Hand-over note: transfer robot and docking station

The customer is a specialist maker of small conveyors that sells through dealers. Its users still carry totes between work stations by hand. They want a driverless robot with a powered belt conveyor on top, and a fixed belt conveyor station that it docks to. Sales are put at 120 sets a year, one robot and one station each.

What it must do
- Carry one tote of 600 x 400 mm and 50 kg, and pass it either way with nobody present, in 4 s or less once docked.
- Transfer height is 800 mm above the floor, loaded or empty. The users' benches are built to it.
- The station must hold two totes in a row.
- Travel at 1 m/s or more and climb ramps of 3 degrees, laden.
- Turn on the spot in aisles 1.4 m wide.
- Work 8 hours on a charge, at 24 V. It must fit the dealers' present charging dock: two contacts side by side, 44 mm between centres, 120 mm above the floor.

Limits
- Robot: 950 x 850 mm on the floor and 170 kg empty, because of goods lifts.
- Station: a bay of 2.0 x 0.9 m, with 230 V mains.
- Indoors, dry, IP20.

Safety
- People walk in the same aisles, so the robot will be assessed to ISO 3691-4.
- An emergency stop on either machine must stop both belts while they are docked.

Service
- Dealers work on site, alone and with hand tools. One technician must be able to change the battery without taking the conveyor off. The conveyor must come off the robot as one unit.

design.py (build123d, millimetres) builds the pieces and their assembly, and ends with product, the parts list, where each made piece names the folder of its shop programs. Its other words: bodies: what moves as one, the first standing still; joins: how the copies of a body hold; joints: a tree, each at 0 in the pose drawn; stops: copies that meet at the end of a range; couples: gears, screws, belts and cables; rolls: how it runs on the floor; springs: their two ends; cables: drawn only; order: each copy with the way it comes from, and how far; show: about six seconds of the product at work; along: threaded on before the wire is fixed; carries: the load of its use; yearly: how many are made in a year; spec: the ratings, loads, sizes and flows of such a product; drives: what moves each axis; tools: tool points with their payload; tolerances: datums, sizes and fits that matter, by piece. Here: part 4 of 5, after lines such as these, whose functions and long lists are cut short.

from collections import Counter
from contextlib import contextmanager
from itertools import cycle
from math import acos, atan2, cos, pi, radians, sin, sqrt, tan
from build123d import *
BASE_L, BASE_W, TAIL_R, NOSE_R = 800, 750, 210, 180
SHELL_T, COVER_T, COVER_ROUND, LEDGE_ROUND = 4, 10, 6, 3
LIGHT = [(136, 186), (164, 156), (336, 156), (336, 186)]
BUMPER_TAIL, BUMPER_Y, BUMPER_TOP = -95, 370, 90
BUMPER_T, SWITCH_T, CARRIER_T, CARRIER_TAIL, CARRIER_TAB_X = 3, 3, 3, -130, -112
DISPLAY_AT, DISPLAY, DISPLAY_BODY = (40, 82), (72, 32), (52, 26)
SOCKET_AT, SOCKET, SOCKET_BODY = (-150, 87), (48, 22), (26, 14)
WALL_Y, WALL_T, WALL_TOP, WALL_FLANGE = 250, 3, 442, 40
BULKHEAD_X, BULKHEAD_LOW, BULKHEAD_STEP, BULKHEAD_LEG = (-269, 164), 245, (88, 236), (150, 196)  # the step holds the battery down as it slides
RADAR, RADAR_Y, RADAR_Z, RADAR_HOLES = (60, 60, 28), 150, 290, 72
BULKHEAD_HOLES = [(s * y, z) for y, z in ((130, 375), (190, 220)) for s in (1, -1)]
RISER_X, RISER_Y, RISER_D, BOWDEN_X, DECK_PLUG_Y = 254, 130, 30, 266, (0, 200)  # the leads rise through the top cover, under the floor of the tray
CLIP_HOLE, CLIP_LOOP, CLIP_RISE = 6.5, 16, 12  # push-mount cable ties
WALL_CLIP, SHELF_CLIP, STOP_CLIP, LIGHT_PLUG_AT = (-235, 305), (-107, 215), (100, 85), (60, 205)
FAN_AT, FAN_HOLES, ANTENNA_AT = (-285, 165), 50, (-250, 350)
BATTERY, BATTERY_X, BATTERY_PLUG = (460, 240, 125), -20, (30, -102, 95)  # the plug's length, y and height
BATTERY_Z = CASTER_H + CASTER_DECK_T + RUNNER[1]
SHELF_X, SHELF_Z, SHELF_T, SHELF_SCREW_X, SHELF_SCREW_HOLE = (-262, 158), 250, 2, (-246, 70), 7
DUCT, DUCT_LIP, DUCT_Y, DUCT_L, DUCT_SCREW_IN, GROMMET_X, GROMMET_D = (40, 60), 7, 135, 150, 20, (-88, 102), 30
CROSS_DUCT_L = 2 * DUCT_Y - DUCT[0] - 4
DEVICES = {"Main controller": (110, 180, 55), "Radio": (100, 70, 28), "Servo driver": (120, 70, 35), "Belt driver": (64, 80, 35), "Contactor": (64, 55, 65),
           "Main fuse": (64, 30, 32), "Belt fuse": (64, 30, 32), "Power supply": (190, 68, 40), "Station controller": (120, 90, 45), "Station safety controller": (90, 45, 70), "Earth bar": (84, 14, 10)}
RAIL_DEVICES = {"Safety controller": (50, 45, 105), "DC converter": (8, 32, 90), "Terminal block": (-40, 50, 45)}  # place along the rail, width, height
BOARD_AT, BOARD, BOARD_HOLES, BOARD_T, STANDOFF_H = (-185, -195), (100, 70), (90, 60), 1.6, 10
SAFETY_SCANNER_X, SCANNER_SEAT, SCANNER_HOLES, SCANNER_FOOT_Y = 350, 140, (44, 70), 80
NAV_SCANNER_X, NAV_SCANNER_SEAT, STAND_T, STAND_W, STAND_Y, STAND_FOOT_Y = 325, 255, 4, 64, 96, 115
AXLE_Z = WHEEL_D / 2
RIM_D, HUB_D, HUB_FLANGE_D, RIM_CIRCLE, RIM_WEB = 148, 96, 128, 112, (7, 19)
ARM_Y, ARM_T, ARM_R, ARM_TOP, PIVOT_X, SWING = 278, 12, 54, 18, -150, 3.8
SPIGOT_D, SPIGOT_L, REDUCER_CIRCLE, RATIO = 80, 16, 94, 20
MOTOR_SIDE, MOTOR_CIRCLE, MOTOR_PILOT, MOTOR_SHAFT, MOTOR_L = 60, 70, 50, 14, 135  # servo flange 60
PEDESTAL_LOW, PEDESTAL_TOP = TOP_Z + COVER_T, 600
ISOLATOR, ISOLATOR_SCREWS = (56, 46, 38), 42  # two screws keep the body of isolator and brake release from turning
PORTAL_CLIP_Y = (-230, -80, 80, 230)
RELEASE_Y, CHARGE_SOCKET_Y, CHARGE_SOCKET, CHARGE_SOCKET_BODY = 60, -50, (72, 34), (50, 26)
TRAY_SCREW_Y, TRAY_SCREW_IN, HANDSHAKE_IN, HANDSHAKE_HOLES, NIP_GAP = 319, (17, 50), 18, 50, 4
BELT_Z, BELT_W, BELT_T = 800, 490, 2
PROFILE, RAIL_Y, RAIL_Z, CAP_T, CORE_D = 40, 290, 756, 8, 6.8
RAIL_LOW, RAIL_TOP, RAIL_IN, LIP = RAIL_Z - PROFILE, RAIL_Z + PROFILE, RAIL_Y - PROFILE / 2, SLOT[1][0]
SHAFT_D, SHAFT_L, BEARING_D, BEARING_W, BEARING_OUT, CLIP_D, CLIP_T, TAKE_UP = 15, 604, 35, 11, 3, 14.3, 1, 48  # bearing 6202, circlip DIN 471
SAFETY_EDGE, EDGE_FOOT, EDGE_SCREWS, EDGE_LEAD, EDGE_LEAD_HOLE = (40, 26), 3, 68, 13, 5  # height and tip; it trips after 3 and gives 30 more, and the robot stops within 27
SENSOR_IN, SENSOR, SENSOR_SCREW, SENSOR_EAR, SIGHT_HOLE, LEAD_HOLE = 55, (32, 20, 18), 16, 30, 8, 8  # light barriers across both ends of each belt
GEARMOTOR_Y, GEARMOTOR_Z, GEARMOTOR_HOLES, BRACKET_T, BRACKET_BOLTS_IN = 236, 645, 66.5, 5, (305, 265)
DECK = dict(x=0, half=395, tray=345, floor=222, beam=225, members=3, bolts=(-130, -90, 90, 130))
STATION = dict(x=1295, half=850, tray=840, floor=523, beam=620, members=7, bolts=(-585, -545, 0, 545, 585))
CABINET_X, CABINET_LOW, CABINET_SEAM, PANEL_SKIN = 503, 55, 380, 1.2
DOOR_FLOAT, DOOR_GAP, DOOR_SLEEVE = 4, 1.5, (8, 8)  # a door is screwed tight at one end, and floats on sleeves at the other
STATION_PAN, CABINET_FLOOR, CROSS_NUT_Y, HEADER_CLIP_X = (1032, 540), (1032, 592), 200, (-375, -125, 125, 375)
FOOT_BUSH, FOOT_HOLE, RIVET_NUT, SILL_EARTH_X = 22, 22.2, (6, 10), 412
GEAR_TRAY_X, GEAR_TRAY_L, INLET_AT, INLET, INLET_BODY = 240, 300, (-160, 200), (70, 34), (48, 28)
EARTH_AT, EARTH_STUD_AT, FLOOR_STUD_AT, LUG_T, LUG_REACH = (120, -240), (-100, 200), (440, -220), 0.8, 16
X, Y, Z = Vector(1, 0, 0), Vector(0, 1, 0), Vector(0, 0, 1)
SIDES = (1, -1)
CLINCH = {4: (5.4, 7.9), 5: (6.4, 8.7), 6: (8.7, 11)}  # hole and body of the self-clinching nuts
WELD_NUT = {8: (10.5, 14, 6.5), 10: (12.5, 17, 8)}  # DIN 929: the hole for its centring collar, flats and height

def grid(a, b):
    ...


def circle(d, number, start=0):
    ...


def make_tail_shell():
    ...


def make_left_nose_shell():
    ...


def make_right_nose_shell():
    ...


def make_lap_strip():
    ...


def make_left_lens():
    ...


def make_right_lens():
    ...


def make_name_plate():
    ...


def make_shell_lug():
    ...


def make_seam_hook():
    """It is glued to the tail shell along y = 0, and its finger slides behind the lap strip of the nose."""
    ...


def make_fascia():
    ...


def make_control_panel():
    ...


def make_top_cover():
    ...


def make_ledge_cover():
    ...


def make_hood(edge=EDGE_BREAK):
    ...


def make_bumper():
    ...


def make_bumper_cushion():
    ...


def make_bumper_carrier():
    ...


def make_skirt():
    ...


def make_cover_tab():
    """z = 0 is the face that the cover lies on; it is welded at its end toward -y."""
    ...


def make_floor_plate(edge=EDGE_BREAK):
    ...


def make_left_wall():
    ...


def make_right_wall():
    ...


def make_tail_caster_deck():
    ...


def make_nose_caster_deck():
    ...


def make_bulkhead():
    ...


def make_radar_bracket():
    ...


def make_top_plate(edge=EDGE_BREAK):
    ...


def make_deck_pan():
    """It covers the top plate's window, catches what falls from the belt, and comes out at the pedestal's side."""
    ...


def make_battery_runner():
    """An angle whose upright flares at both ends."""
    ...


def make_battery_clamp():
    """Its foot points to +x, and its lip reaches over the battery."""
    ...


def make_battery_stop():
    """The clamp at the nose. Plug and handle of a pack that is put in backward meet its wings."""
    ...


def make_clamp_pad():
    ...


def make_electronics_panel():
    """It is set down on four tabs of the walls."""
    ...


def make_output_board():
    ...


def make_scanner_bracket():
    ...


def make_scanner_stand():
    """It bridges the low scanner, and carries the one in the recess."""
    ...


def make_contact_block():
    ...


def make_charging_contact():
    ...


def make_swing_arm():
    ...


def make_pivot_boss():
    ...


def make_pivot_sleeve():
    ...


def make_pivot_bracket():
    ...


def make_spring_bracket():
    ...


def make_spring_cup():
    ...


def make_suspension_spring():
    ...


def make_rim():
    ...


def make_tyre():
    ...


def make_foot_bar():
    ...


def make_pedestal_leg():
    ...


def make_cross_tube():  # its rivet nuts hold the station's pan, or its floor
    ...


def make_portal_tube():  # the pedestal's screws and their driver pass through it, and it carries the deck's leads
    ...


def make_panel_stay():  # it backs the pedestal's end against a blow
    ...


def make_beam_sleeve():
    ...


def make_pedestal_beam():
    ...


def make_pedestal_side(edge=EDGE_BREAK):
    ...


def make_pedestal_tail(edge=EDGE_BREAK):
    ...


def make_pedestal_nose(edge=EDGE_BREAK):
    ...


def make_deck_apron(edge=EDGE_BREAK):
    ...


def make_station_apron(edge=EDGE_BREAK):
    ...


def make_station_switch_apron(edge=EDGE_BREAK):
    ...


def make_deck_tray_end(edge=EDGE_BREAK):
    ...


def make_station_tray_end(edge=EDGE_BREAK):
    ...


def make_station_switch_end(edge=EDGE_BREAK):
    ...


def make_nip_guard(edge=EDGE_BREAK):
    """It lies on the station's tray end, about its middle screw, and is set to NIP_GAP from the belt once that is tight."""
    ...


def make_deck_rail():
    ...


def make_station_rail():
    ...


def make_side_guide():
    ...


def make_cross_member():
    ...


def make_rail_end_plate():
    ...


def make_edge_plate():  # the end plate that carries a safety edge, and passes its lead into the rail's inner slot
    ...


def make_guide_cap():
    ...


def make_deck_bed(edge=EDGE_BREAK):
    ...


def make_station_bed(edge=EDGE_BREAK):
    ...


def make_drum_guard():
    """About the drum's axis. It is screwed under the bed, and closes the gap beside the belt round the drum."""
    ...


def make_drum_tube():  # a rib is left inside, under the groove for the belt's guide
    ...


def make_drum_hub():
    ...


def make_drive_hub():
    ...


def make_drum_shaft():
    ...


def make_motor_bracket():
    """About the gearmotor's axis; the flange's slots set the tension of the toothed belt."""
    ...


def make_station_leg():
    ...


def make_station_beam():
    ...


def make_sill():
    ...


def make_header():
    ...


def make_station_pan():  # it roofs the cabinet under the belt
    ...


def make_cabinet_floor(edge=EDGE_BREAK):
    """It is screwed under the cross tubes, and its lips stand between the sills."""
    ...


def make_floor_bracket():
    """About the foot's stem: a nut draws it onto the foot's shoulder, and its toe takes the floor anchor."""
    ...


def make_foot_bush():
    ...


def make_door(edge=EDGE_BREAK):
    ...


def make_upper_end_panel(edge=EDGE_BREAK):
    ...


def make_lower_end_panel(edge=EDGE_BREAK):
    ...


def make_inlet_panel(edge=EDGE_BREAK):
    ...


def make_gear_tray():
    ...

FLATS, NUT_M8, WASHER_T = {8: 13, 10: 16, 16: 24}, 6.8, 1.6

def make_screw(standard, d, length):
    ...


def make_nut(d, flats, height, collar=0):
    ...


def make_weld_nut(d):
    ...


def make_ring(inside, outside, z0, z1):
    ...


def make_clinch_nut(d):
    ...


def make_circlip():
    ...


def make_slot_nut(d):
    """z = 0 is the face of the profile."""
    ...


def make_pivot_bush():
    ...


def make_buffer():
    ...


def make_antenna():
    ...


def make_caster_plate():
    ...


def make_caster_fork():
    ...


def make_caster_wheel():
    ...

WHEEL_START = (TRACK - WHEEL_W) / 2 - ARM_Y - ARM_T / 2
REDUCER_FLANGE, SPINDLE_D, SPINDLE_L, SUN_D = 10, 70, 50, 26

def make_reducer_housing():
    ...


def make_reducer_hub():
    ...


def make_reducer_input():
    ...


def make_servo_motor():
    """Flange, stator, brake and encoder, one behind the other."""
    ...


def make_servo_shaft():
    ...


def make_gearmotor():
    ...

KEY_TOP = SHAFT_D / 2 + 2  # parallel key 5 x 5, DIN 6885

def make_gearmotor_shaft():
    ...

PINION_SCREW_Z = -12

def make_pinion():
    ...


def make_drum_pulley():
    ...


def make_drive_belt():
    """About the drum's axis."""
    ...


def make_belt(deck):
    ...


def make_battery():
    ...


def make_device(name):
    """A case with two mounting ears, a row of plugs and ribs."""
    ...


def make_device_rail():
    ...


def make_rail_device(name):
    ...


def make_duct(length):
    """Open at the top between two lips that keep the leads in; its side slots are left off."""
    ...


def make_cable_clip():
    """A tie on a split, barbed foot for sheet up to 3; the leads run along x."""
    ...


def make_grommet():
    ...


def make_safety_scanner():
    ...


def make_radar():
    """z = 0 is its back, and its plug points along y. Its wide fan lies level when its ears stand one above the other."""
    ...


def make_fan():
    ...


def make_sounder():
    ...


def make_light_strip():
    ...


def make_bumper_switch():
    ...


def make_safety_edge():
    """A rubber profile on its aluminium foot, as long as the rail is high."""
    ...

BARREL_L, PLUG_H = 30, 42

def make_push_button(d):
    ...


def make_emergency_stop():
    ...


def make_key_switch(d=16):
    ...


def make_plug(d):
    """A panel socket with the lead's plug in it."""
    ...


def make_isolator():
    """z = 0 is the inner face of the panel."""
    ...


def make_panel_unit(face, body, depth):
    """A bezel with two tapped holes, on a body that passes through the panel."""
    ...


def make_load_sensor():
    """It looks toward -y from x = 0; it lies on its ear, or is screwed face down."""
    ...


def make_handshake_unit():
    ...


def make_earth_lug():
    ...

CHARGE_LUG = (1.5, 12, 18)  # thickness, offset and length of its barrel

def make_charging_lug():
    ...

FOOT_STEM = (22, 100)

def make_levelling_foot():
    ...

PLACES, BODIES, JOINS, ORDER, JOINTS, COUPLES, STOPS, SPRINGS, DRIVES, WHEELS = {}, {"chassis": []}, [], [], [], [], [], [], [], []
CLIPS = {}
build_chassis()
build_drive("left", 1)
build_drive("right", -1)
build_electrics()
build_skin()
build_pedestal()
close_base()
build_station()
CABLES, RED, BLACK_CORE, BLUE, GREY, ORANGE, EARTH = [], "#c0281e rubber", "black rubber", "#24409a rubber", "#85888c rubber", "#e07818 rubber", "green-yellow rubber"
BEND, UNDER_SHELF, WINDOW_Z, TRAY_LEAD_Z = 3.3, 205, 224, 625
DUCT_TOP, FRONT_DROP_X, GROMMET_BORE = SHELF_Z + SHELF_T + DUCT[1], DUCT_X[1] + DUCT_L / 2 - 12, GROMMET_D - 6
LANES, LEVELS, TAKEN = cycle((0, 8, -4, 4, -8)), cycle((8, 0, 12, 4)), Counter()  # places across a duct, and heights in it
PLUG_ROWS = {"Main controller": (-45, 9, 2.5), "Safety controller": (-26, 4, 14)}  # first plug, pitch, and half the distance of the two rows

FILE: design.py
def cable(d, corners, finish=GREY, on="chassis", ends_on=None, bend=BEND):
    """Straight runs, and between them bends with a radius of so many diameters."""
    points = [Vector(p) for p in corners]
    ways = [(b - a).normalized() for a, b in zip(points, points[1:])]
    run = [(points[0], ways[0])]
    for p, a, b in zip(points[1:], ways, ways[1:]):
        reach = bend * d * tan(radians(a.get_angle(b)) / 2)
        run += [(p - a * reach, a), (p + b * reach, b)] if reach > 0.2 else []
    run.append((points[-1], ways[-1]))
    bodies = [on] * (len(run) - 2) + [ends_on or on] * 2
    CABLES.append({"d": d, "finish": finish, "through": [[body, [round(v, 2) for v in p], [round(v, 4) for v in way]] for body, (p, way) in zip(bodies, run)]})


def socket(name, along=0, across=0, copy=0):
    """A place on the row of plugs of a device."""
    top = DEVICES[name][2] + 8 if name in DEVICES else RAIL_DEVICES[name][2]
    return PLACES[name][copy].position + (along, across, top)


def board_socket(x, y):
    return Vector(*BOARD_AT, SHELF_Z + STANDOFF_H + BOARD_T) + (x, y)


def on_barrel(name, copy=0, depth=BARREL_L, side=0):
    """The back of a panel unit, and a point straight behind it."""
    return [(PLACES[name][copy] * Pos(side, 0, -depth - more)).position for more in (0, 14)]


OUTPUTS = ["left light", "right light", "sounder", "fan", "charging contactor", "left brake", "right brake", "belt brake"]
OUTPUT_PITCH, OUTPUT_Y, SUPPLY_AT, SIGNALS_AT, BRAKE_FEED_AT = 10.6, 24, (-32, -28), (16, -29), (45.5, 16)


def output(name):
    return board_socket((OUTPUTS.index(name) - (len(OUTPUTS) - 1) / 2) * OUTPUT_PITCH, OUTPUT_Y)


def level(point, z):
    return Vector(point.X, point.Y, z)


def over(z, a, b):
    """From the first point up to z, across, and down to the second."""
    return [a, level(a, z), level(b, z), b]


def down_to(corners, end):
    """On at the same height, and down to a terminal."""
    return [*corners, level(end, corners[-1].Z), end]


def next_free(row):
    TAKEN[row] += 1
    return TAKEN[row] - 1


def through(centre, way, bore=CLIP_LOOP, reach=20):
    """A straight run through a clip or grommet, at the next free place round its inside."""
    seat = Plane(centre, z_dir=way).from_local_coords(circle(bore - 8, 9)[2 * next_free(tuple(centre)) % 9])
    return [seat - way * reach, seat + way * reach]


def tap(start, s=None):
    """From a terminal on the shelf up, and over to the duct on one side, or on its own."""
    z, s = max(start.Z, DUCT_TOP) + 24, s or (1 if start.Y > 0 else -1)
    return [start, level(start, z), Vector(start.X, s * DUCT_Y + next(LANES), z)]


def pin(name, s):
    """The same from the next free plug of a controller."""
    first, pitch, across = PLUG_ROWS[name]
    return tap(socket(name, first + pitch * next_free((name, s)), s * across), s)


def ducted(d, first, second, finish=GREY, **more):
    """Both lists of corners end over or under a duct. The lead runs in it, and by the cross duct to the other side."""
    z, a, b = SHELF_Z + 4 + BEND * d + next(LEVELS), first[-1], second[-1]
    x = next((p.X for p in (a, b) if abs(p.X - GROMMET_X[0]) < DUCT[0] / 2), GROMMET_X[0] + next(LANES))
    across = [(x, p.Y, z) for p in (a, b) if a.Y * b.Y < 0 and p.X != x]
    cable(d, [*first, level(a, z), *across, level(b, z), *second[::-1]], finish, **more)


def under_shelf(corners, k, s, z=None):
    """On to a place under the shelf's rear (0) or front (1) grommet."""
    return [*corners, level(through(Vector(GROMMET_X[k], s * DUCT_Y, SHELF_Z), Z, GROMMET_BORE)[0], z or corners[-1].Z)]


def bulkhead(k, s, upper, reach=20):
    """Inward through a grommet of the rear (0) or front (1) bulkhead."""
    y, z = BULKHEAD_HOLES[0 if upper else 2]
    return through(Vector(BULKHEAD_X[k], s * y, z), -X if k else X, GROMMET_BORE, reach)


def over_duct(corners, x):
    """On from a bulkhead's upper grommet."""
    _, y, z = corners[-1]
    return [*corners, Vector(x, y * DUCT_Y / BULKHEAD_HOLES[0][0], z)]


def from_tail(corners, s):
    return over_duct(corners + bulkhead(0, s, True, 12), BULKHEAD_X[0] + 28)


def from_flank(corners, s):
    """Through the wall's low window, and the clip under the shelf."""
    x, (_, y, _) = SHELF_CLIP[0], corners[-1]
    return under_shelf([*corners, (x, y, WINDOW_Z), (x, s * (WALL_Y - 8), WINDOW_Z), *through(CLIPS["shelf", s], -Y * s, reach=12)], 0, s)


def from_nose(corners, s):
    return under_shelf(corners + through(CLIPS["nose", s], Y * s) + bulkhead(1, s, False), 1, s)


def from_above(corners, s):
    """Down from the top plate, and back through the front bulkhead."""
    run = bulkhead(1, s, True)
    return [*corners, level(corners[-1], run[0].Z), *run]


def from_pedestal(back, s):
    """From a switch in the pedestal's nose, down through the top cover."""
    return from_above([back, Vector(RISER_X - 6, back.Y, back.Z), through(Vector(RISER_X, s * RISER_Y, PEDESTAL_LOW), -Z, RISER_D - 4, 14)[0]], s)


def wire_power():
    (reach, plug_y, plug_z), terminal = BATTERY_PLUG, lambda along, row: socket("Terminal block", along, 16 * row)
    plug = Vector(BATTERY_X - BATTERY[0] / 2 - reach, plug_y, BATTERY_Z + plug_z)
    for side, end, finish in ((4, socket("Main fuse", 18), RED), (-4, terminal(-7, -1), BLACK_CORE)):
        run = bulkhead(0, -1, False, 42 + side)
        ducted(7, under_shelf([plug - Y * side, Vector(run[0].X, plug.Y - side, plug.Z), *run], 0, -1), tap(end), finish)
    isolator = [from_pedestal(on_barrel("Isolator", depth=ISOLATOR[2], side=15 * s)[0], -1) for s in SIDES]
    cable(7, down_to(isolator[0], socket("Main fuse", -18)), RED)
    ducted(7, over_duct(isolator[1], FRONT_DROP_X), tap(terminal(24, -1)), RED)
    ducted(7, tap(terminal(17, 0)), tap(socket("Contactor", -20)), RED)
    for k, (feed, back) in enumerate(((0, terminal(-1, 0)), (-10, terminal(-25, -1)))):
        ducted(6, tap(socket("Contactor", feed)), tap(socket("Servo driver", 46, copy=k)), RED)
        ducted(6, tap(back), tap(socket("Servo driver", 34, copy=k)), BLACK_CORE)
    cable(6, over(360, socket("Contactor", 10), socket("Belt fuse", 18)), RED)
    cable(4, over(312, socket("Belt fuse", 4), socket("Belt driver", 20)), RED)
    ducted(4, tap(terminal(-13, 0)), tap(socket("Belt driver", -22)), BLACK_CORE)
    for side, end, finish in ((-16, terminal(11, -1), RED), (0, terminal(-19, 0), BLACK_CORE)):
        ducted(5, over_duct(from_pedestal(on_barrel("Charging socket", side=side)[0], -1), FRONT_DROP_X), tap(end), finish)
    ducted(6, tap(terminal(5, -1)), tap(socket("Contactor", -20, copy=1)), RED)
    for s, lug, finish in zip(SIDES, PLACES["Charging lug"], (RED, BLACK_CORE)):
        start = (lug * Pos(CHARGE_LUG[1], 0, CHARGE_LUG[2])).position
        run = from_nose([start, start - X * 80], s)
        if s > 0:
            cable(6, run + over(360, run[-1], socket("Contactor", 0, copy=1))[1:], finish)
        else:
            ducted(6, run, tap(terminal(-1, 1)), finish)
    cable(4, over(360, terminal(-20, 1), socket("DC converter", -20, 8)), BLUE)
    cable(4, over(375, socket("DC converter", 20), socket("Safety controller", 20)), BLUE)
    ducted(4, tap(socket("DC converter", 0), -1), tap(board_socket(*SUPPLY_AT)), BLUE)


def wire_shelf():
    ducted(5, pin("Main controller", -1), tap(board_socket(*SIGNALS_AT)))
    ducted(4, pin("Main controller", 1), tap(socket("Radio", 30)))
    ducted(4, pin("Main controller", -1), tap(socket("DC converter", -10), -1), BLUE)
    for k, s in enumerate(SIDES):
        ducted(3, pin("Safety controller", s), tap(socket("Servo driver", 10, copy=k)))
        ducted(3, pin("Main controller", s), tap(socket("Servo driver", -44, copy=k)))
    ducted(3, pin("Main controller", 1), tap(socket("Belt driver", -12)))
    ducted(3, pin("Main controller", 1), pin("Safety controller", 1))
    ducted(3, pin("Safety controller", -1), tap(socket("Contactor", 20)))
    ducted(3, pin("Safety controller", -1), tap(board_socket(*BRAKE_FEED_AT)), BLUE)
    ducted(3, tap(output("charging contactor")), tap(socket("Contactor", 20, copy=1)), BLUE)
    near, far = (on_barrel("Antenna", k, 14) for k in range(2))
    cable(3, down_to(near, socket("Radio", -38)))
    ducted(3, [far[0], Vector(far[0].X, -DUCT_Y, far[0].Z)], tap(socket("Radio", -28)))


def wire_drives():
    for k, (side, s) in enumerate(zip(("left", "right"), SIDES)):
        def plug(depth, x=0):
            return [Vector(x, s * (ARM_Y + ARM_T / 2 - SPIGOT_L - depth), AXLE_Z + MOTOR_SIDE / 2 + 12 + rise) for rise in (0, 45)]

        for d, start, end, finish in ((6, tap(socket("Servo driver", -10, copy=k)), plug(60, 5), ORANGE), (4, tap(socket("Servo driver", -24, copy=k)), plug(120), GREY),
                                      (3, tap(output(f"{side} brake")), plug(60, -6), BLUE), (4, pin("Safety controller", s), plug(120, -7), GREY)):
            ducted(d, start, under_shelf(end, 0, s, UNDER_SHELF), finish, ends_on=f"{side} arm")
        lever = (PLACES["Brake release"][0] * Pos(5 * s, -ISOLATOR[1] / 2, 5 - ISOLATOR[2])).position
        run, lower = bulkhead(1, s, True, 30), under_shelf(plug(91), 1, s, UNDER_SHELF + 10)
        cable(5, [lever, (BOWDEN_X, lever.Y, run[0].Z), run[0], level(lower[-1], run[0].Z), *lower[::-1]], BLACK_CORE, ends_on=f"{side} arm", bend=8)


def wire_body():
    for k, (side, s, name) in enumerate(zip(("left", "right"), SIDES, ("fan", "sounder"))):
        run = through(CLIPS["wall", s], X, reach=65)
        start = Vector(FAN_AT[0], run[0].Y, FAN_AT[1] + 30)
        ducted(3, [start, level(start, run[0].Z), run[1], (run[1].X, s * (WALL_Y - 40), DUCT_TOP + 12), Vector(run[1].X, s * DUCT_Y, DUCT_TOP + 12)], tap(output(name)), BLUE)
        ducted(3, under_shelf(on_barrel("Light plug", k), 1, s), tap(output(f"{side} light")), BLUE)
        # The strip's own lead has a loop, so that its plug is put in with the nose shell on.
        plug, strip = (PLACES["Light plug"][k] * Pos(0, 0, PLUG_H)).position, Vector(LIGHT[1][0], s * (BASE_W / 2 - SHELL_T - 5), (LIGHT[0][1] + LIGHT[1][1]) / 2)
        cable(3, [plug, *over(plug.Z + 30, plug + Y * 35 * s, strip - Y * 35 * s), strip], BLUE)
        tail, flank = ([(PLACES["Safety radar"][n] * Pos(0, RADAR[1] / 2 + more, RADAR[2] / 2)).position for more in (10, 20)] for n in (k, k + 2))
        ducted(3, from_tail([*tail, tail[1] + Z * 50], s), pin("Safety controller", s))
        ducted(3, from_flank(flank, s), pin("Safety controller", s))
        scanner = Vector(NAV_SCANNER_X - 58, s * 10, NAV_SCANNER_SEAT + 8)
        ducted(4, from_nose([scanner, scanner - X * 35], s), pin("Main controller" if s > 0 else "Safety controller", s))
    scanner = Vector(SAFETY_SCANNER_X - 58, 0, SCANNER_SEAT + 16)
    ducted(5, from_nose([scanner, scanner - X * 45], 1), pin("Safety controller", 1))
    strip, x = Vector(BUMPER_TAIL, BUMPER_Y - BUMPER_T - 1, 70), SHELF_CLIP[0]
    ducted(3, from_flank([strip, (x, strip.Y, strip.Z), (x, strip.Y, BUMPER_TOP + 7), (x, strip.Y - 26, BUMPER_TOP + 7)], 1), pin("Safety controller", 1))
    for name, depth, side, s, controller in (("Pendant socket", 20, 6, 1, "Main"), ("Pendant socket", 20, -6, 1, "Safety"), ("Key switch", BARREL_L, 3, 1, "Main"), ("Key switch", BARREL_L, -3, 1, "Safety"),
                                             ("Start button", BARREL_L, 0, 1, "Main"), ("Stop button", BARREL_L, 0, 1, "Main"), ("Reset button", BARREL_L, 0, 1, "Safety"),
                                             ("Display", 18, 0, -1, "Main"), ("Emergency stop", BARREL_L, 0, -1, "Safety")):
        ducted(3, from_tail(on_barrel(name, depth=depth, side=side), s), pin(f"{controller} controller", s))
    for back, s in ((on_barrel("Emergency stop", 1), 1), (on_barrel("Brake release", depth=ISOLATOR[2]), 1), (on_barrel("Charging socket", side=16), -1)):
        ducted(3, over_duct(from_pedestal(back[0], s), FRONT_DROP_X), pin("Safety controller", s))


def motor_lead(k):
    return [(PLACES["Gearmotor"][k] * Pos(-x, 0, -100)).position for x in (50, 80)]


def sensor_leads(deck, k):
    """They lie in the rail's lower outer slot, and pass through the rail and down beside the belt."""
    outside, slot, gap, low = RAIL_Y + PROFILE / 2 + 6, RAIL_Y + PROFILE / 2 - 3, (BELT_W / 2 + RAIL_IN) / 2, RAIL_Z - PROFILE / 2
    for s, place in zip(SIDES, PLACES["Load sensor"][2 * k:]):
        start, middle = place.position + (-10, 0, SENSOR[2] / 2), deck["x"] + 1.6 * s
        turn = start - X * 14
        drop = [(turn.X, outside, turn.Z)] * (turn.Y < outside) + [(turn.X, outside, low), (turn.X - 40 * s, slot, low)]
        yield [start, turn, *drop, (middle, slot, low), (middle, gap, low), Vector(middle, gap, 660)]


def unit_lead(name, k, across=0):
    start = PLACES[name][k].position + Y * across
    return [start, level(start, TRAY_LEAD_Z)]


def wire_deck():
    """The first plug takes the gearmotor, and the second all sensors."""
    def to_plug(d, corners, k, finish=GREY):
        loop = CLIPS["under portal", DECK_PLUG_Y[k]]
        entry = through(loop, X, reach=27)[0]
        cable(d, down_to([*corners, entry], Vector(RISER_X + entry.Z - loop.Z, entry.Y, PEDESTAL_LOW + PLUG_H)), finish)

    def along_portal(corners, first):
        seat = through(CLIPS["portal", PORTAL_CLIP_Y[2]], Y)[0]
        return corners + [(seat.X, first, Vector(corners[-1]).Z), (seat.X, first, seat.Z), (seat.X, DECK_PLUG_Y[1], seat.Z)]

    to_plug(6, motor_lead(0), 0, ORANGE)
    for corners in sensor_leads(DECK, 0):
        to_plug(3, corners, 1)
    to_plug(4, along_portal(unit_lead("Handshake unit", 0), 0), 1)
    slot, gap, low = RAIL_Y - EDGE_LEAD, (BELT_W / 2 + RAIL_IN) / 2 - 2, RAIL_Z - PROFILE / 2
    to_plug(3, [(DECK["half"], slot, low), (20, slot, low), (20, gap, low), (20, gap, 660)], 1)
    to_plug(3, along_portal([(DECK["half"], -slot, low), (CLIPS["portal", PORTAL_CLIP_Y[0]].X, -slot, low)], -gap), 1)
    below = lambda k, side: from_above(on_barrel("Deck plug", k, side=side)[:1], 1)
    cable(6, down_to(below(0, 3), socket("Belt driver", 4)), ORANGE)
    for d, run, end, finish in ((3, below(0, -5), tap(output("belt brake")), BLUE), (4, below(1, 4), pin("Main controller", 1), GREY), (5, below(1, -4), pin("Safety controller", 1), GREY)):
        ducted(d, over_duct(run, FRONT_DROP_X), end, finish)


def wire_station():
    x0, on = STATION["x"], "station"
    (mains, earth), end = (on_barrel("Mains inlet", side=side)[0] for side in (-10, 12)), socket("Power supply", 80)
    cable(6, down_to([mains], end), GREY, on)
    bar = lambda k: socket("Earth bar", 35 - 10 * k)
    cable(3, down_to([earth, earth - X * 25], bar(3)), EARTH, on)
    cable(3, over(175, bar(5), socket("Power supply", 10)), EARTH, on)
    for lug, k, z in zip(PLACES["Earth lug"], (0, 1, 2, 4, 6, 7), (132, 125, 140, 155, 215, 150)):
        ahead, end = ((lug * Pos(LUG_REACH + more, 0, 2)).position for more in (14, 0))
        cable(3, over(z, bar(k), ahead) + [end], EARTH, on)
    controller, safety, contactor, driver = (lambda along, name=name: socket(name, along, copy=-1) for name in ("Station controller", "Station safety controller", "Contactor", "Belt driver"))
    for z, start, end in ((180, socket("Power supply", -60), controller(-45)), (192, socket("Power supply", -70), safety(-35)), (204, socket("Power supply", -80), contactor(-20)), (185, contactor(0), driver(-20))):
        cable(4, over(z, start, end), BLUE, on)
    for z, start, end in ((185, controller(10), driver(20)), (200, safety(35), contactor(20)), (180, controller(-20), safety(-27))):
        cable(3, over(z, start, end), on=on)

    def by_header(d, corners, end, finish=GREY):
        """Over the pan's rim, through the header's clips, and down to the gear tray."""
        way = 1 if corners[-1].X > end.X else -1
        _, y, z = through(CLIPS["header", HEADER_CLIP_X[3 if way > 0 else 2]], X)[0]
        beyond = abs(corners[-1].X - x0) > CABINET_X
        x = x0 + way * (CABINET_X - 60) if beyond else corners[-1].X
        past_leg = [(x0 + way * (CABINET_X + 30), 215, TRAY_LEAD_Z)] * beyond
        cable(d, [*corners, *past_leg, (x, y, TRAY_LEAD_Z), (x, y, z), (end.X, y, z), (end.X, y, 330), level(end, 240), end], finish, on)

    by_header(6, motor_lead(1), driver(0), ORANGE)
    for corners, along in zip(sensor_leads(STATION, 1), (44, 38)):
        by_header(3, corners, controller(along))
    by_header(3, unit_lead("Handshake unit", 1, 2), controller(32))
    by_header(3, unit_lead("Handshake unit", 1, -2), safety(-19))
    by_header(3, unit_lead("Dock sensor", 0), safety(-11))
    by_header(4, on_barrel("Emergency stop", 2), safety(-3))
    by_header(4, on_barrel("Reset button", 1), safety(5))
    back = on_barrel("Emergency stop", 3)
    by_header(4, [*back, Vector(x0 + CABINET_X + 60, back[0].Y, TRAY_LEAD_Z)], safety(13))


wire_power()
wire_shelf()
wire_drives()
wire_body()
wire_deck()
wire_station()


# ---------------------------------------------------------------- Materials and suppliers


WHITE, SLATE, NAVY, BLACK, ZINC, ANODISED = "#f4f4f5 paint", "#39414d paint", "#292e3b paint", "#17181c paint", "zinc steel", "#c9cbd6 aluminium"
STEEL, ALUMINIUM, BENT_ALUMINIUM, EXTRUDED = "mild steel S235", "aluminium 6061-T6", "aluminium 5052-H32", "aluminium 6063-T6"
MADE = [
    ("ABS", "#f4f4f5 plastic", ["Tail shell", "Left nose shell", "Right nose shell", "Lap strip", "Name plate", "Shell lug", "Seam hook"]),
    ("ABS", SLATE, ["Fascia", "Top cover"]),
    ("ABS", "#14161b plastic", ["Ledge cover"]),
    ("acrylic", "#1673d0 plastic", ["Left lens", "Right lens"]),
    ("rubber EPDM", "black rubber", ["Bumper", "Skirt"]),
    ("foam", "black rubber", ["Clamp pad", "Bumper cushion"]),
    ("TPU", "#202226 plastic", ["Tyre"]),
    ("acetal (POM)", "black plastic", ["Contact block"]),
    ("brass C360", "nickel", ["Charging contact"]),
    ("spring steel", "blackened steel", ["Suspension spring"]),
    ("FR4", "green", ["Output board"]),
    (STEEL, BLACK, ["Floor plate", "Left wall", "Right wall", "Nose caster deck", "Tail caster deck", "Bulkhead", "Battery runner", "Cover tab", "Bumper carrier", "Drum guard"]),
    (STEEL, NAVY, ["Top plate", "Hood", "Foot bar", "Pedestal leg", "Pedestal beam", "Portal tube", "Cross tube", "Station leg", "Station beam", "Sill", "Header", "Foot bush", "Panel stay", "Beam sleeve"]),
    (STEEL, ZINC, ["Swing arm", "Pivot bracket", "Spring bracket", "Motor bracket", "Battery clamp", "Battery stop", "Scanner bracket", "Electronics panel", "Radar bracket", "Floor bracket"]),
    (BENT_ALUMINIUM, "aluminium", ["Scanner stand", "Gear tray", "Deck pan", "Station pan", "Cabinet floor"]),
    ("steel C45", "blackened steel", ["Pivot boss", "Pivot sleeve", "Rim"]),
    ("steel C45", ZINC, ["Drum shaft"]),
    (BENT_ALUMINIUM, WHITE, ["Pedestal side", "Deck tray end", "Station tray end", "Station switch end", "Deck apron", "Station apron", "Station switch apron", "Nip guard", "Door"]),
    (BENT_ALUMINIUM, NAVY, ["Pedestal tail", "Pedestal nose", "Upper end panel", "Lower end panel", "Inlet panel"]),
    (BENT_ALUMINIUM, "#34353a aluminium", ["Deck bed", "Station bed"]),
    (BENT_ALUMINIUM, SLATE, ["Control panel"]),
    (ALUMINIUM, "#dcdde3 aluminium", ["Rail end plate", "Edge plate", "Guide cap"]),
    (ALUMINIUM, "#26272b aluminium", ["Drum tube", "Drum hub", "Drive hub", "Spring cup"]),
    (EXTRUDED, ANODISED, ["Deck rail", "Station rail", "Side guide", "Cross member"]),
]
SCREWS = {"Cap screw": "ISO4762", "Button screw": "ISO7380", "Black screw": "ISO7380", "White screw": "ISO7380", "Earth screw": "ISO7380", "Countersunk screw": "ISO10642", "Take-up screw": "ISO10642",
          "Hex bolt": "ISO4017", "Pan screw": "ISO7045", "Set screw": "ISO4026"}
COARSE = {3: 0.5, 4: 0.7, 5: 0.8, 6: 1, 8: 1.25, 10: 1.5, 16: 2}


def threads(d, z0, z1, points=((0, 0),), male=False, pitch=None):
    return [{"male": male, "d": d, "pitch": pitch or COARSE[d], "from": [x, y, z0], "to": [x, y, z1]} for x, y in points]


def unit(name, finish, grams, tapped=(), material="steel"):
    return {"bought": name, "finish": finish, "material": material, "grams": grams, **({"threads": list(tapped)} if tapped else {})}


def switch(name, finish, grams, d):
    return unit(name, finish, grams, threads(d, 0, -14, male=True, pitch=1), "PA6")


def bezel(name, finish, grams, face):
    return unit(name, finish, grams, threads(3, 0, 5.5, [(s * (face[0] - 9) / 2, 0) for s in SIDES]), "PA6")


CASTER = "twin-wheel swivel caster 75 mm, 150 kg"
REDUCER = "two-stage planetary hub reducer 20:1, 40 N m, with output bearings and lip seal"
SERVO = "brushless servo motor 60 flange 24 V 200 W 3000 rpm 0.64 N m, with two-channel 2500-line safety encoder and 0.5 N m stopping brake with release lever"
GEARMOTOR = "geared brushless motor 24 V 100 W 25:1 120 rpm 6.8 N m, with Hall encoder and 0.4 N m brake"
SCANNER_THREADS = threads(4, 0, 9, [(x - 15, y) for x, y in grid(*SCANNER_HOLES)])
LEVER_THREADS = threads(22, 0, 12, male=True, pitch=1) + threads(4, 0, -9, [(s * ISOLATOR_SCREWS / 2, 0) for s in SIDES])
HANDSHAKE_THREADS = threads(3, 0, -8, [(0, s * HANDSHAKE_HOLES / 2) for s in SIDES])
BOUGHT = {
    "Lock nut M10": {"bought": "ISO7040 M10"}, "Nut M8": {"bought": "ISO4032 M8"}, "Thin nut M16": {"bought": "ISO4035 M16"},
    **{f"Clinch nut M{d}": {"bought": f"CLINCH M{d}"} for d in CLINCH},
    "Insert M4": {"bought": "INSERT M4x6"}, "Insert M5": {"bought": "INSERT M5x8"}, "Standoff": {"bought": f"STANDOFF M3x{STANDOFF_H}"},
    "Dowel": {"bought": "ISO2338 8x12"}, "Washer M8": {"bought": "ISO7089 M8"},
    "Circlip": unit("circlip DIN 471 15 x 1", "blackened steel", 0.8, material="spring steel"),
    "Rivet nut M4": unit("blind rivet nut M4, flush head", ZINC, 1.2, threads(4, -4, -RIVET_NUT[1])),
    "Charging lug": unit("angled cable lug 10 mm2 for M8", "nickel", 7, material="copper"),
    "Bearing inner ring": {"bought": "BEARING 6202"}, "Bearing outer ring": {"bought": "BEARING 6202"},
    "Earth stud": {"bought": "STUD M4x12"}, "Earth nut": {"bought": "ISO4032 M4"},
    "Earth lock washer": unit("toothed star lock washer DIN 6797 A 4.3", ZINC, 0.3), "Earth lug": unit("ring terminal for M4, 1.5 mm2", "brass", 0.7, material="brass"),
    "Large washer": unit("large washer ISO 7093 size 5, stainless", "stainless steel", 1.5),
    "White washer": unit("large washer ISO 7093 size 5, white nylon", "#f4f4f5 plastic", 0.2, material="PA6"),
    "Black washer": unit("large washer ISO 7093 size 5, black nylon", "black plastic", 0.2, material="PA6"),
    "Door sleeve": unit("spacer sleeve 8 x 5.3 x 8, stainless", "stainless steel", 1.8),
    "Weld nut M10": unit("hexagon weld nut DIN 929 M10", NAVY, 10, threads(10, -1, WELD_NUT[10][2])),
    "Weld nut M8": unit("hexagon weld nut DIN 929 M8", BLACK, 6, threads(8, -1, WELD_NUT[8][2])),
    **{f"Slot nut M{d}": unit(f"slot nut M{d} for slot 8", ZINC, 10, threads(d, -2.3, -10.3)) for d in (4, 5)},
    "Slot nut M8": unit("heavy slot nut M8 for slot 8", ZINC, 10, threads(8, -LIP, -11)),
    **{f"Panel nut M{d}": unit(f"panel nut M{d} x 1", "black plastic", 2, threads(d, 0, 4, pitch=1), "PA6") for d in (16, 22)},
    "Grommet": unit("rubber grommet for a 30 hole", "black rubber", 3, material="rubber"),
    "Cable bush": unit("ribbed nylon cable bush for an 8 hole, 16 long", "black plastic", 0.3, material="PA6"),
    "Lead bush": unit("rubber cable bush for a 5 hole, 8 long", "black rubber", 0.1, material="rubber"),
    "Cable clip": unit("cable tie with a barbed push-in foot for a 6.5 hole", "black plastic", 1.5, material="PA6"),
    **{name: unit(f"wiring duct 40 x 60 x {length} with retaining lips", "#85888c plastic", round(0.4 * length), material="PVC") for name, length in (("Wiring duct", DUCT_L), ("Cross duct", CROSS_DUCT_L))},
    "Deck plug": switch("keyed push-pull panel socket 22 mm with its plug, 24 V, 3 x 20 A and 24 signal poles", "#85888c plastic", 70, 22),
    "Light plug": switch("keyed push-pull panel socket 16 mm with its plug, 24 V, 2 poles", "black plastic", 20, 16),
    "Pivot bush": unit("flanged sintered bronze bush 20 x 24 x 20", "bronze", 21, material="sintered bronze"),
    "Buffer": unit("rubber buffer 20 x 15 with an M6 nut in its steel foot", "black rubber", 10, threads(6, 0, 8), "rubber"),
    "Caster plate": unit(CASTER, ZINC, 420), "Caster fork": unit(CASTER, ZINC, 430), "Caster wheel": unit(CASTER, "#303236 plastic", 170, material="TPU"),
    "Reducer housing": unit(REDUCER, "blackened steel", 1500, threads(4, -SPIGOT_L, 12 - SPIGOT_L, circle(MOTOR_CIRCLE, 4, 45)) + threads(5, 0, REDUCER_FLANGE, circle(REDUCER_CIRCLE, 6))),
    "Reducer hub": unit(REDUCER, "blackened steel", 1500, threads(5, WHEEL_START + RIM_WEB[0], REDUCER_FLANGE + 1, circle(RIM_CIRCLE, 8))),
    "Reducer input": unit(REDUCER, "steel", 150),
    "Servo motor": unit(SERVO, "#222428 paint", 1430), "Servo shaft": unit(SERVO, "steel", 70),
    "Gearmotor": unit(GEARMOTOR, "#8d9196 paint", 2520, threads(5, 0, -14, grid(GEARMOTOR_HOLES, GEARMOTOR_HOLES))), "Gearmotor shaft": unit(GEARMOTOR, "steel", 80),
    "Pinion": unit("toothed pulley HTD 5M 30 teeth, 15 wide, bore 15 with keyway", "aluminium", 85, [{"male": False, "d": 4, "pitch": 0.7, "from": [0, 15, PINION_SCREW_Z], "to": [0, KEY_TOP + 0.3, PINION_SCREW_Z]}], ALUMINIUM),
    "Drum pulley": unit("toothed plate pulley HTD 5M 40 teeth, 15 wide, bored and drilled by its supplier", "#26272b aluminium", 120, material=ALUMINIUM),
    "Drive belt": unit("toothed belt HTD 5M 550 x 15", "black rubber", 30, material="rubber"),
    # Both belts are 0.3% shorter than their path as drawn, which is their tension.
    "Deck belt": unit("conveyor belt with a K6 V-guide, a spiral lace and pin, PVC on polyester, 490 x 2 x 1659", "#55565e rubber", 1940, material="rubber"),
    "Station belt": unit("conveyor belt with a K6 V-guide, a spiral lace and pin, PVC on polyester, 490 x 2 x 3474", "#55565e rubber", 3980, material="rubber"),
    "Battery": unit("LiFePO4 battery pack 24 V 90 Ah with BMS and thermistor", "#2c4f86 paint", 19000),
    "Main controller": unit("vehicle controller 24 V 25 W, with CAN, Ethernet and inertial sensor", "#70757c aluminium", 1300, material=ALUMINIUM),
    "Radio": unit("wireless LAN client 24 V 4 W", "#3b6ea5 paint", 260, material=ALUMINIUM),

    "Servo driver": unit("servo driver 24 V 15 A, 35 A peak, with safe stop 1 and safe torque off", "#222428 paint", 420, material=ALUMINIUM),
    "Belt driver": unit("brushless motor driver 24 V 8 A, 15 A peak", "#222428 paint", 220, material=ALUMINIUM),
    "Contactor": unit("safety contactor 24 V 100 A, 6 W coil", "#c8c8c4 plastic", 430, material="PA6"),
    "Main fuse": unit("fuse holder with 60 A fuse", "black plastic", 90, material="PA6"),
    "Belt fuse": unit("fuse holder with 20 A fuse", "black plastic", 90, material="PA6"),
    "Station safety controller": unit("two-channel safety controller 24 V 3 W, with mode input, monitored reset and two safe outputs", "#f2c200 plastic", 260, material="PA6"),
    "Earth bar": unit("brass earth bar with eight screw terminals", "brass", 110, material="brass"),
    "Power supply": unit("enclosed power supply 230 V to 24 V 240 W", "aluminium", 1100, material=ALUMINIUM),
    "Station controller": unit("conveyor controller 24 V 5 W", "#70757c aluminium", 380, material=ALUMINIUM),
    "Device rail": unit("top-hat rail 35 x 7.5 x 190", ZINC, 65),
    "Safety controller": unit("two-channel safety controller 24 V 5 W, 20 paired inputs, with speed and direction monitor", "#f2c200 plastic", 350, material="PA6"),
    "DC converter": unit("isolated DC converter 24 V to 24 V 120 W", "#70757c plastic", 450, material="PA6"),
    "Terminal block": unit("terminal block 24 V 76 A with branch fuses", "#9a9c9e plastic", 220, material="PA6"),
    "Safety scanner": unit("safety laser scanner 24 V 4 W, PL d", "#f2c200 paint", 670, SCANNER_THREADS, ALUMINIUM),
    "Navigation scanner": unit("safety laser scanner 24 V 4 W, PL d, 270 degrees, with measured data for navigation", "#17181c paint", 670, SCANNER_THREADS, ALUMINIUM),
    "Safety radar": unit("safety radar 24 V 2 W, PL d, 110 x 30 degrees", "black plastic", 150, material="PBT-GF30"),
    "Fan": unit("fan 60 x 25 with finger guards, 24 V 2 W", "black plastic", 65, material="PBT-GF30"),
    "Sounder": unit("voice sounder 24 V 3 W", "black plastic", 90, material="ABS"),
    "Antenna": switch("puck antenna 2.4 and 5 GHz", "black plastic", 40, 16),
    "Light strip": unit("self-adhesive LED strip in a PVC sleeve 24 V 3 W", "#7fb8ff plastic", 55, material="PVC"),
    "Bumper switch": unit("pressure-sensitive switching strip, two channels", "black rubber", 260, material="rubber"),
    "Safety edge": unit("pressure-sensitive safety edge 40 x 40 x 80 on its foot, two channels, 30 mm overtravel", "black rubber", 70, material="rubber"),
    "Key switch": switch("key switch 16 mm 24 V with flats, two safety contacts and a signal contact", "#b9babf aluminium", 30, 16),
    "Start button": switch("lit push button 22 mm 24 V, green", "#6fe0a0 plastic", 25, 22),
    "Stop button": switch("lit push button 22 mm 24 V, red", "#e8414b plastic", 25, 22),
    "Reset button": switch("lit push button 16 mm 24 V, white", "#e6e6e6 plastic", 15, 16),
    "Emergency stop": switch("emergency stop button 22 mm, two break contacts", "#f03a44 plastic", 50, 22),
    "Isolator": unit("isolator switch 24 V 100 A", "#c0281e plastic", 160, LEVER_THREADS, "PA6"),
    "Brake release": unit("quarter-turn release lever with two detents, for two Bowden cables, with a 24 V position switch", "black plastic", 220, LEVER_THREADS, "PA6"),
    "Charging socket": bezel("touch-proof charging socket 24 V 50 A with two pilot contacts and dust cap", "#85888c plastic", 70, CHARGE_SOCKET),
    "Display": bezel("character display 24 V 1 W", "#a9c7ae plastic", 45, DISPLAY),
    "Pendant socket": bezel("pendant socket with poles for emergency stop and enabling switch, and a bridging cap", "#d8d8dc plastic", 25, SOCKET),
    "Mains inlet": bezel("mains inlet IEC C14 230 V with switch and 4 A fuse", "black plastic", 45, INLET),
    "Load sensor": unit("time-of-flight light barrier 24 V, range set to the belt's width", "#b9babf plastic", 25, material="PBT-GF30"),
    "Handshake unit": unit("optical handshake unit 24 V 1 W, range 600, with a coded safety beam each way for the stop circuit", "black plastic", 60, HANDSHAKE_THREADS, "PC"),
    "Dock sensor": unit("time-of-flight safety sensor 24 V 1 W, two channels, range set to 400", "#f2c200 plastic", 60, HANDSHAKE_THREADS, "PC"),
    "Levelling foot": unit("levelling foot 64 with rigid M16 stem", "#141416 plastic", 230, threads(16, *FOOT_STEM, male=True)),
}
PIECES = {name: {"folder": name.lower().replace(" ", "_"), "material": material, "finish": finish} for material, finish, names in MADE for name in names} | BOUGHT
PIECES["Door tab"] = PIECES["Cover tab"] | {"finish": NAVY}
HEADS = {"Black screw": {"finish": "blackened steel"}, "White screw": {"finish": WHITE}}
for name in PLACES:
    kind, _, size = name.split(",")[0].rpartition(" ")
    if kind in SCREWS:
        PIECES[name] = {"bought": f"{SCREWS[kind]} {size}", **HEADS.get(kind, {})}


def placed(name, piece):
    return [place * piece for place in PLACES[name]]


if __name__ == "__main__":
    assembly = Compound(children=[
        *placed("Floor plate", make_floor_plate()),  # Floor plate
        *placed("Nose caster deck", make_nose_caster_deck()),  # Nose caster deck
        *placed("Tail caster deck", make_tail_caster_deck()),  # Tail caster deck
        *placed("Left wall", make_left_wall()),  # Left wall
        *placed("Right wall", make_right_wall()),  # Right wall
        *placed("Bulkhead", make_bulkhead()),  # Bulkhead
        *placed("Cover tab", make_cover_tab()),  # Cover tab
        *placed("Clinch nut M6", make_clinch_nut(6)),  # Clinch nut M6
        *placed("Clinch nut M4", make_clinch_nut(4)),  # Clinch nut M4
        *placed("Battery runner", make_battery_runner()),  # Battery runner
        *placed("Weld nut M8", make_weld_nut(8)),  # Weld nut M8
        *placed("Grommet", make_grommet()),  # Grommet
        *placed("Caster wheel", make_caster_wheel()),  # Caster wheel
        *placed("Caster plate", make_caster_plate()),  # Caster plate
        *placed("Caster fork", make_caster_fork()),  # Caster fork
        *placed("Cap screw M8x16, thread lock", make_screw("ISO4762", 8, 16)),  # Cap screw M8x16, thread lock
        *placed("Buffer", make_buffer()),  # Buffer
        *placed("Countersunk screw M6x12, thread lock", make_screw("ISO10642", 6, 12)),  # Countersunk screw M6x12, thread lock
        *placed("Swing arm", make_swing_arm()),  # Swing arm
        *placed("Pivot boss", make_pivot_boss()),  # Pivot boss
        *placed("Pivot bush", make_pivot_bush()),  # Pivot bush
        *placed("Pivot sleeve", make_pivot_sleeve()),  # Pivot sleeve
        *placed("Reducer housing", make_reducer_housing()),  # Reducer housing
        *placed("Reducer hub", make_reducer_hub()),  # Reducer hub
        *placed("Reducer input", make_reducer_input()),  # Reducer input
        *placed("Cap screw M5x20, thread lock", make_screw("ISO4762", 5, 20)),  # Cap screw M5x20, thread lock
        *placed("Servo motor", make_servo_motor()),  # Servo motor
        *placed("Servo shaft", make_servo_shaft()),  # Servo shaft
        *placed("Cap screw M4x16, thread lock", make_screw("ISO4762", 4, 16)),  # Cap screw M4x16, thread lock
        *placed("Rim", make_rim()),  # Rim
        *placed("Tyre", make_tyre()),  # Tyre
        *placed("Spring cup", make_spring_cup()),  # Spring cup
        *placed("Cap screw M5x10, thread lock", make_screw("ISO4762", 5, 10)),  # Cap screw M5x10, thread lock
        *placed("Pivot bracket", make_pivot_bracket()),  # Pivot bracket
        *placed("Hex bolt M10x90", make_screw("ISO4017", 10, 90)),  # Hex bolt M10x90
        *placed("Lock nut M10", make_nut(10, FLATS[10], 8.4, 3)),  # Lock nut M10
        *placed("Suspension spring", make_suspension_spring()),  # Suspension spring
        *placed("Spring bracket", make_spring_bracket()),  # Spring bracket
        *placed("Cap screw M6x12, thread lock", make_screw("ISO4762", 6, 12)),  # Cap screw M6x12, thread lock
        *placed("Bumper carrier", make_bumper_carrier()),  # Bumper carrier
        *placed("Bumper cushion", make_bumper_cushion()),  # Bumper cushion
        *placed("Bumper switch", make_bumper_switch()),  # Bumper switch
        *placed("Bumper", make_bumper()),  # Bumper
        *placed("Countersunk screw M4x12, thread lock", make_screw("ISO10642", 4, 12)),  # Countersunk screw M4x12, thread lock
        *placed("Battery clamp", make_battery_clamp()),  # Battery clamp
        *placed("Battery stop", make_battery_stop()),  # Battery stop
        *placed("Clamp pad", make_clamp_pad()),  # Clamp pad
        *placed("Button screw M5x8, thread lock", make_screw("ISO7380", 5, 8)),  # Button screw M5x8, thread lock
        *placed("Contact block", make_contact_block()),  # Contact block
        *placed("Charging contact", make_charging_contact()),  # Charging contact
        *placed("Nut M8", make_nut(8, FLATS[8], NUT_M8)),  # Nut M8
        *placed("Charging lug", make_charging_lug()),  # Charging lug
        *placed("Cap screw M5x35, thread lock", make_screw("ISO4762", 5, 35)),  # Cap screw M5x35, thread lock
        *placed("Scanner bracket", make_scanner_bracket()),  # Scanner bracket
        *placed("Safety scanner", make_safety_scanner()),  # Safety scanner
        *placed("Scanner stand", make_scanner_stand()),  # Scanner stand
        *placed("Safety radar", make_radar()),  # Safety radar
        *placed("Radar bracket", make_radar_bracket()),  # Radar bracket
        *placed("Light plug", make_plug(16)),  # Light plug
        *placed("Cable clip", make_cable_clip()),  # Cable clip
        *placed("Button screw M4x8, nylon patch", make_screw("ISO7380", 4, 8)),  # Button screw M4x8, nylon patch
        *placed("Fan", make_fan()),  # Fan
        *placed("Cap screw M4x30, nylon patch", make_screw("ISO4762", 4, 30)),  # Cap screw M4x30, nylon patch
        *placed("Sounder", make_sounder()),  # Sounder
        *placed("Electronics panel", make_electronics_panel()),  # Electronics panel
        *placed("Standoff", make_ring(3, 4.2, 0, STANDOFF_H)),  # Standoff
        *placed("Output board", make_output_board()),  # Output board
        *placed("Pan screw M3x6", make_screw("ISO7045", 3, 6)),  # Pan screw M3x6
        *placed("Device rail", make_device_rail()),  # Device rail
        *placed("Wiring duct", make_duct(DUCT_L)),  # Wiring duct
        *placed("Cross duct", make_duct(CROSS_DUCT_L)),  # Cross duct
        *placed("Safety controller", make_rail_device("Safety controller")),  # Safety controller
        *placed("DC converter", make_rail_device("DC converter")),  # DC converter
        *placed("Terminal block", make_rail_device("Terminal block")),  # Terminal block
        *placed("Main controller", make_device("Main controller")),  # Main controller
        *placed("Radio", make_device("Radio")),  # Radio
        *placed("Servo driver", make_device("Servo driver")),  # Servo driver
        *placed("Belt driver", make_device("Belt driver")),  # Belt driver
        *placed("Main fuse", make_device("Main fuse")),  # Main fuse
        *placed("Belt fuse", make_device("Belt fuse")),  # Belt fuse
        *placed("Contactor", make_device("Contactor")),  # Contactor
        *placed("Antenna", make_antenna()),  # Antenna
        *placed("Panel nut M16", make_nut(16, 19, 4)),  # Panel nut M16
        *placed("Ledge cover", make_ledge_cover()),  # Ledge cover
        *placed("Navigation scanner", make_safety_scanner()),  # Navigation scanner
        *placed("Large washer", make_ring(5.3, 15, 0, 1.2)),  # Large washer
        *placed("Button screw M5x16, nylon patch", make_screw("ISO7380", 5, 16)),  # Button screw M5x16, nylon patch
        *placed("Top plate", make_top_plate()),  # Top plate
        *placed("Hood", make_hood()),  # Hood
        *placed("Weld nut M10", make_weld_nut(10)),  # Weld nut M10
        *placed("Dowel", make_ring(0, 8, 0, 12)),  # Dowel
        *placed("Control panel", make_control_panel()),  # Control panel
        *placed("Clinch nut M5", make_clinch_nut(5)),  # Clinch nut M5
        *placed("Key switch", make_key_switch()),  # Key switch
        *placed("Start button", make_push_button(22)),  # Start button
        *placed("Panel nut M22", make_nut(22, 25, 4)),  # Panel nut M22
        *placed("Stop button", make_push_button(22)),  # Stop button
        *placed("Reset button", make_push_button(16)),  # Reset button
        *placed("Emergency stop", make_emergency_stop()),  # Emergency stop
        *placed("Display", make_panel_unit(DISPLAY, DISPLAY_BODY, 18)),  # Display
        *placed("Pan screw M3x8", make_screw("ISO7045", 3, 8)),  # Pan screw M3x8
        *placed("Pendant socket", make_panel_unit(SOCKET, SOCKET_BODY, 20)),  # Pendant socket
        *placed("Fascia", make_fascia()),  # Fascia
        *placed("Insert M4", make_ring(4, 5, -6, 0)),  # Insert M4
        *placed("Countersunk screw M5x12, nylon patch", make_screw("ISO10642", 5, 12)),  # Countersunk screw M5x12, nylon patch
        *placed("Cap screw M6x16, thread lock", make_screw("ISO4762", 6, 16)),  # Cap screw M6x16, thread lock
        *placed("Top cover", make_top_cover()),  # Top cover
        *placed("Deck plug", make_plug(22)),  # Deck plug
        *placed("Deck pan", make_deck_pan()),  # Deck pan
        *placed("Pedestal tail", make_pedestal_tail()),  # Pedestal tail
        *placed("Pedestal nose", make_pedestal_nose()),  # Pedestal nose
        *placed("Isolator", make_isolator()),  # Isolator
        *placed("Brake release", make_isolator()),  # Brake release
        *placed("Charging socket", make_panel_unit(CHARGE_SOCKET, CHARGE_SOCKET_BODY, BARREL_L)),  # Charging socket
        *placed("Foot bar", make_foot_bar()),  # Foot bar
        *placed("Pedestal leg", make_pedestal_leg()),  # Pedestal leg
        *placed("Portal tube", make_portal_tube()),  # Portal tube
        *placed("Cross tube", make_cross_tube()),  # Cross tube
        *placed("Panel stay", make_panel_stay()),  # Panel stay
        *placed("Rivet nut M4", make_ring(4, RIVET_NUT[0], -RIVET_NUT[1], 0)),  # Rivet nut M4
        *placed("Pedestal beam", make_pedestal_beam()),  # Pedestal beam
        *placed("Beam sleeve", make_beam_sleeve()),  # Beam sleeve
        *placed("Deck apron", make_deck_apron()),  # Deck apron
        *placed("Cross member", make_cross_member()),  # Cross member
        *placed("Slot nut M5", make_slot_nut(5)),  # Slot nut M5
        *placed("Load sensor", make_load_sensor()),  # Load sensor
        *placed("Button screw M5x30, thread lock", make_screw("ISO7380", 5, 30)),  # Button screw M5x30, thread lock
        *placed("Button screw M5x14, thread lock", make_screw("ISO7380", 5, 14)),  # Button screw M5x14, thread lock
        *placed("Slot nut M4", make_slot_nut(4)),  # Slot nut M4
        *placed("Button screw M8x16, thread lock", make_screw("ISO7380", 8, 16)),  # Button screw M8x16, thread lock
        *placed("Deck rail", make_deck_rail()),  # Deck rail
        *placed("Cable bush", make_ring(6.5, LEAD_HOLE, -8, 8)),  # Cable bush
        *placed("Slot nut M8", make_slot_nut(8)),  # Slot nut M8
        *placed("Deck bed", make_deck_bed()),  # Deck bed
        *placed("Drum tube", make_drum_tube()),  # Drum tube
        *placed("Drive hub", make_drive_hub()),  # Drive hub
        *placed("Drum hub", make_drum_hub()),  # Drum hub
        *placed("Drum shaft", make_drum_shaft()),  # Drum shaft
        *placed("Bearing inner ring", make_ring(SHAFT_D, 21.4, 0, BEARING_W)),  # Bearing inner ring
        *placed("Bearing outer ring", make_ring(21.5, BEARING_D, 0, BEARING_W)),  # Bearing outer ring
        *placed("Circlip", make_circlip()),  # Circlip
        *placed("Drum pulley", make_drum_pulley()),  # Drum pulley
        *placed("Cap screw M4x20, thread lock", make_screw("ISO4762", 4, 20)),  # Cap screw M4x20, thread lock
        *placed("Drum guard", make_drum_guard()),  # Drum guard
        *placed("Side guide", make_side_guide()),  # Side guide
        *placed("Rail end plate", make_rail_end_plate()),  # Rail end plate
        *placed("Edge plate", make_edge_plate()),  # Edge plate
        *placed("Lead bush", make_ring(3.2, EDGE_LEAD_HOLE + 0.3, 0, CAP_T)),  # Lead bush
        *placed("Safety edge", make_safety_edge()),  # Safety edge
        *placed("Button screw M4x10, nylon patch", make_screw("ISO7380", 4, 10)),  # Button screw M4x10, nylon patch
        *placed("Guide cap", make_guide_cap()),  # Guide cap
        *placed("Countersunk screw M8x25, thread lock", make_screw("ISO10642", 8, 25)),  # Countersunk screw M8x25, thread lock
        *placed("Take-up screw M6x55, nylon patch", make_screw("ISO10642", 6, 55)),  # Take-up screw M6x55, nylon patch
        *placed("Deck belt", make_belt(DECK)),  # Deck belt
        *placed("Motor bracket", make_motor_bracket()),  # Motor bracket
        *placed("Gearmotor", make_gearmotor()),  # Gearmotor
        *placed("Gearmotor shaft", make_gearmotor_shaft()),  # Gearmotor shaft
        *placed("Pinion", make_pinion()),  # Pinion
        *placed("Set screw M4x5, thread lock", make_screw("ISO4026", 4, 5)),  # Set screw M4x5, thread lock
        *placed("Washer M8", make_ring(8.4, 16, 0, WASHER_T)),  # Washer M8
        *placed("Cap screw M8x45, thread lock", make_screw("ISO4762", 8, 45)),  # Cap screw M8x45, thread lock
        *placed("Cap screw M8x50, thread lock", make_screw("ISO4762", 8, 50)),  # Cap screw M8x50, thread lock
        *placed("Drive belt", make_drive_belt()),  # Drive belt
        *placed("Deck tray end", make_deck_tray_end()),  # Deck tray end
        *placed("Handshake unit", make_handshake_unit()),  # Handshake unit
        *placed("Cap screw M10x20, thread lock", make_screw("ISO4762", 10, 20)),  # Cap screw M10x20, thread lock
        *placed("Pedestal side", make_pedestal_side()),  # Pedestal side
        *placed("White screw M4x12, nylon patch", make_screw("ISO7380", 4, 12)),  # White screw M4x12, nylon patch
        *placed("Button screw M4x12, nylon patch", make_screw("ISO7380", 4, 12)),  # Button screw M4x12, nylon patch
        *placed("Battery", make_battery()),  # Battery
        *placed("Left nose shell", make_left_nose_shell()),  # Left nose shell
        *placed("Right nose shell", make_right_nose_shell()),  # Right nose shell
        *placed("Lap strip", make_lap_strip()),  # Lap strip
        *placed("Left lens", make_left_lens()),  # Left lens
        *placed("Light strip", make_light_strip()),  # Light strip
        *placed("Shell lug", make_shell_lug()),  # Shell lug
        *placed("Insert M5", make_ring(5, 6, -8, 0)),  # Insert M5
        *placed("Right lens", make_right_lens()),  # Right lens
        *placed("Button screw M5x10, nylon patch", make_screw("ISO7380", 5, 10)),  # Button screw M5x10, nylon patch
        *placed("Tail shell", make_tail_shell()),  # Tail shell
        *placed("Name plate", make_name_plate()),  # Name plate
        *placed("Skirt", make_skirt()),  # Skirt
        *placed("Seam hook", make_seam_hook()),  # Seam hook
        *placed("Black washer", make_ring(5.3, 15, 0, 1.2)),  # Black washer
        *placed("Black screw M5x16, nylon patch", make_screw("ISO7380", 5, 16)),  # Black screw M5x16, nylon patch
        *placed("White washer", make_ring(5.3, 15, 0, 1.2)),  # White washer
        *placed("White screw M5x10, nylon patch", make_screw("ISO7380", 5, 10)),  # White screw M5x10, nylon patch
        *placed("Station leg", make_station_leg()),  # Station leg
        *placed("Sill", make_sill()),  # Sill
        *placed("Header", make_header()),  # Header
        *placed("Station beam", make_station_beam()),  # Station beam
        *placed("Foot bush", make_foot_bush()),  # Foot bush
        *placed("Door tab", make_cover_tab()),  # Door tab
        *placed("Levelling foot", make_levelling_foot()),  # Levelling foot
        *placed("Thin nut M16", make_nut(16, FLATS[16], 8)),  # Thin nut M16
        *placed("Floor bracket", make_floor_bracket()),  # Floor bracket
        *placed("Cabinet floor", make_cabinet_floor()),  # Cabinet floor
        *placed("Station pan", make_station_pan()),  # Station pan
        *placed("Gear tray", make_gear_tray()),  # Gear tray
        *placed("Power supply", make_device("Power supply")),  # Power supply
        *placed("Station controller", make_device("Station controller")),  # Station controller
        *placed("Station safety controller", make_device("Station safety controller")),  # Station safety controller
        *placed("Earth bar", make_device("Earth bar")),  # Earth bar
        *placed("Earth lock washer", make_ring(4.3, 8, 0, LUG_T)),  # Earth lock washer
        *placed("Earth lug", make_earth_lug()),  # Earth lug
        *placed("Earth screw M4x8", make_screw("ISO7380", 4, 8)),  # Earth screw M4x8
        *placed("Earth screw M4x12", make_screw("ISO7380", 4, 12)),  # Earth screw M4x12
        *placed("Door", make_door()),  # Door
        *placed("Door sleeve", make_ring(5.3, DOOR_SLEEVE[0], 0, DOOR_SLEEVE[1])),  # Door sleeve
        *placed("White screw M5x16, nylon patch", make_screw("ISO7380", 5, 16)),  # White screw M5x16, nylon patch
        *placed("Upper end panel", make_upper_end_panel()),  # Upper end panel
        *placed("Inlet panel", make_inlet_panel()),  # Inlet panel
        *placed("Earth stud", make_ring(0, 4, 0, 12)),  # Earth stud
        *placed("Earth nut", make_nut(4, 7, 3.2)),  # Earth nut
        *placed("Mains inlet", make_panel_unit(INLET, INLET_BODY, 30)),  # Mains inlet
        *placed("Black screw M4x12, nylon patch", make_screw("ISO7380", 4, 12)),  # Black screw M4x12, nylon patch
        *placed("Lower end panel", make_lower_end_panel()),  # Lower end panel
        *placed("Station apron", make_station_apron()),  # Station apron
        *placed("Station switch apron", make_station_switch_apron()),  # Station switch apron
        *placed("Station rail", make_station_rail()),  # Station rail
        *placed("Station bed", make_station_bed()),  # Station bed
        *placed("Station belt", make_belt(STATION)),  # Station belt
        *placed("Station tray end", make_station_tray_end()),  # Station tray end
        *placed("Station switch end", make_station_switch_end()),  # Station switch end
        *placed("Nip guard", make_nip_guard()),  # Nip guard
        *placed("White screw M4x8, nylon patch", make_screw("ISO7380", 4, 8)),  # White screw M4x8, nylon patch
        *placed("Dock sensor", make_handshake_unit()),  # Dock sensor
    ])
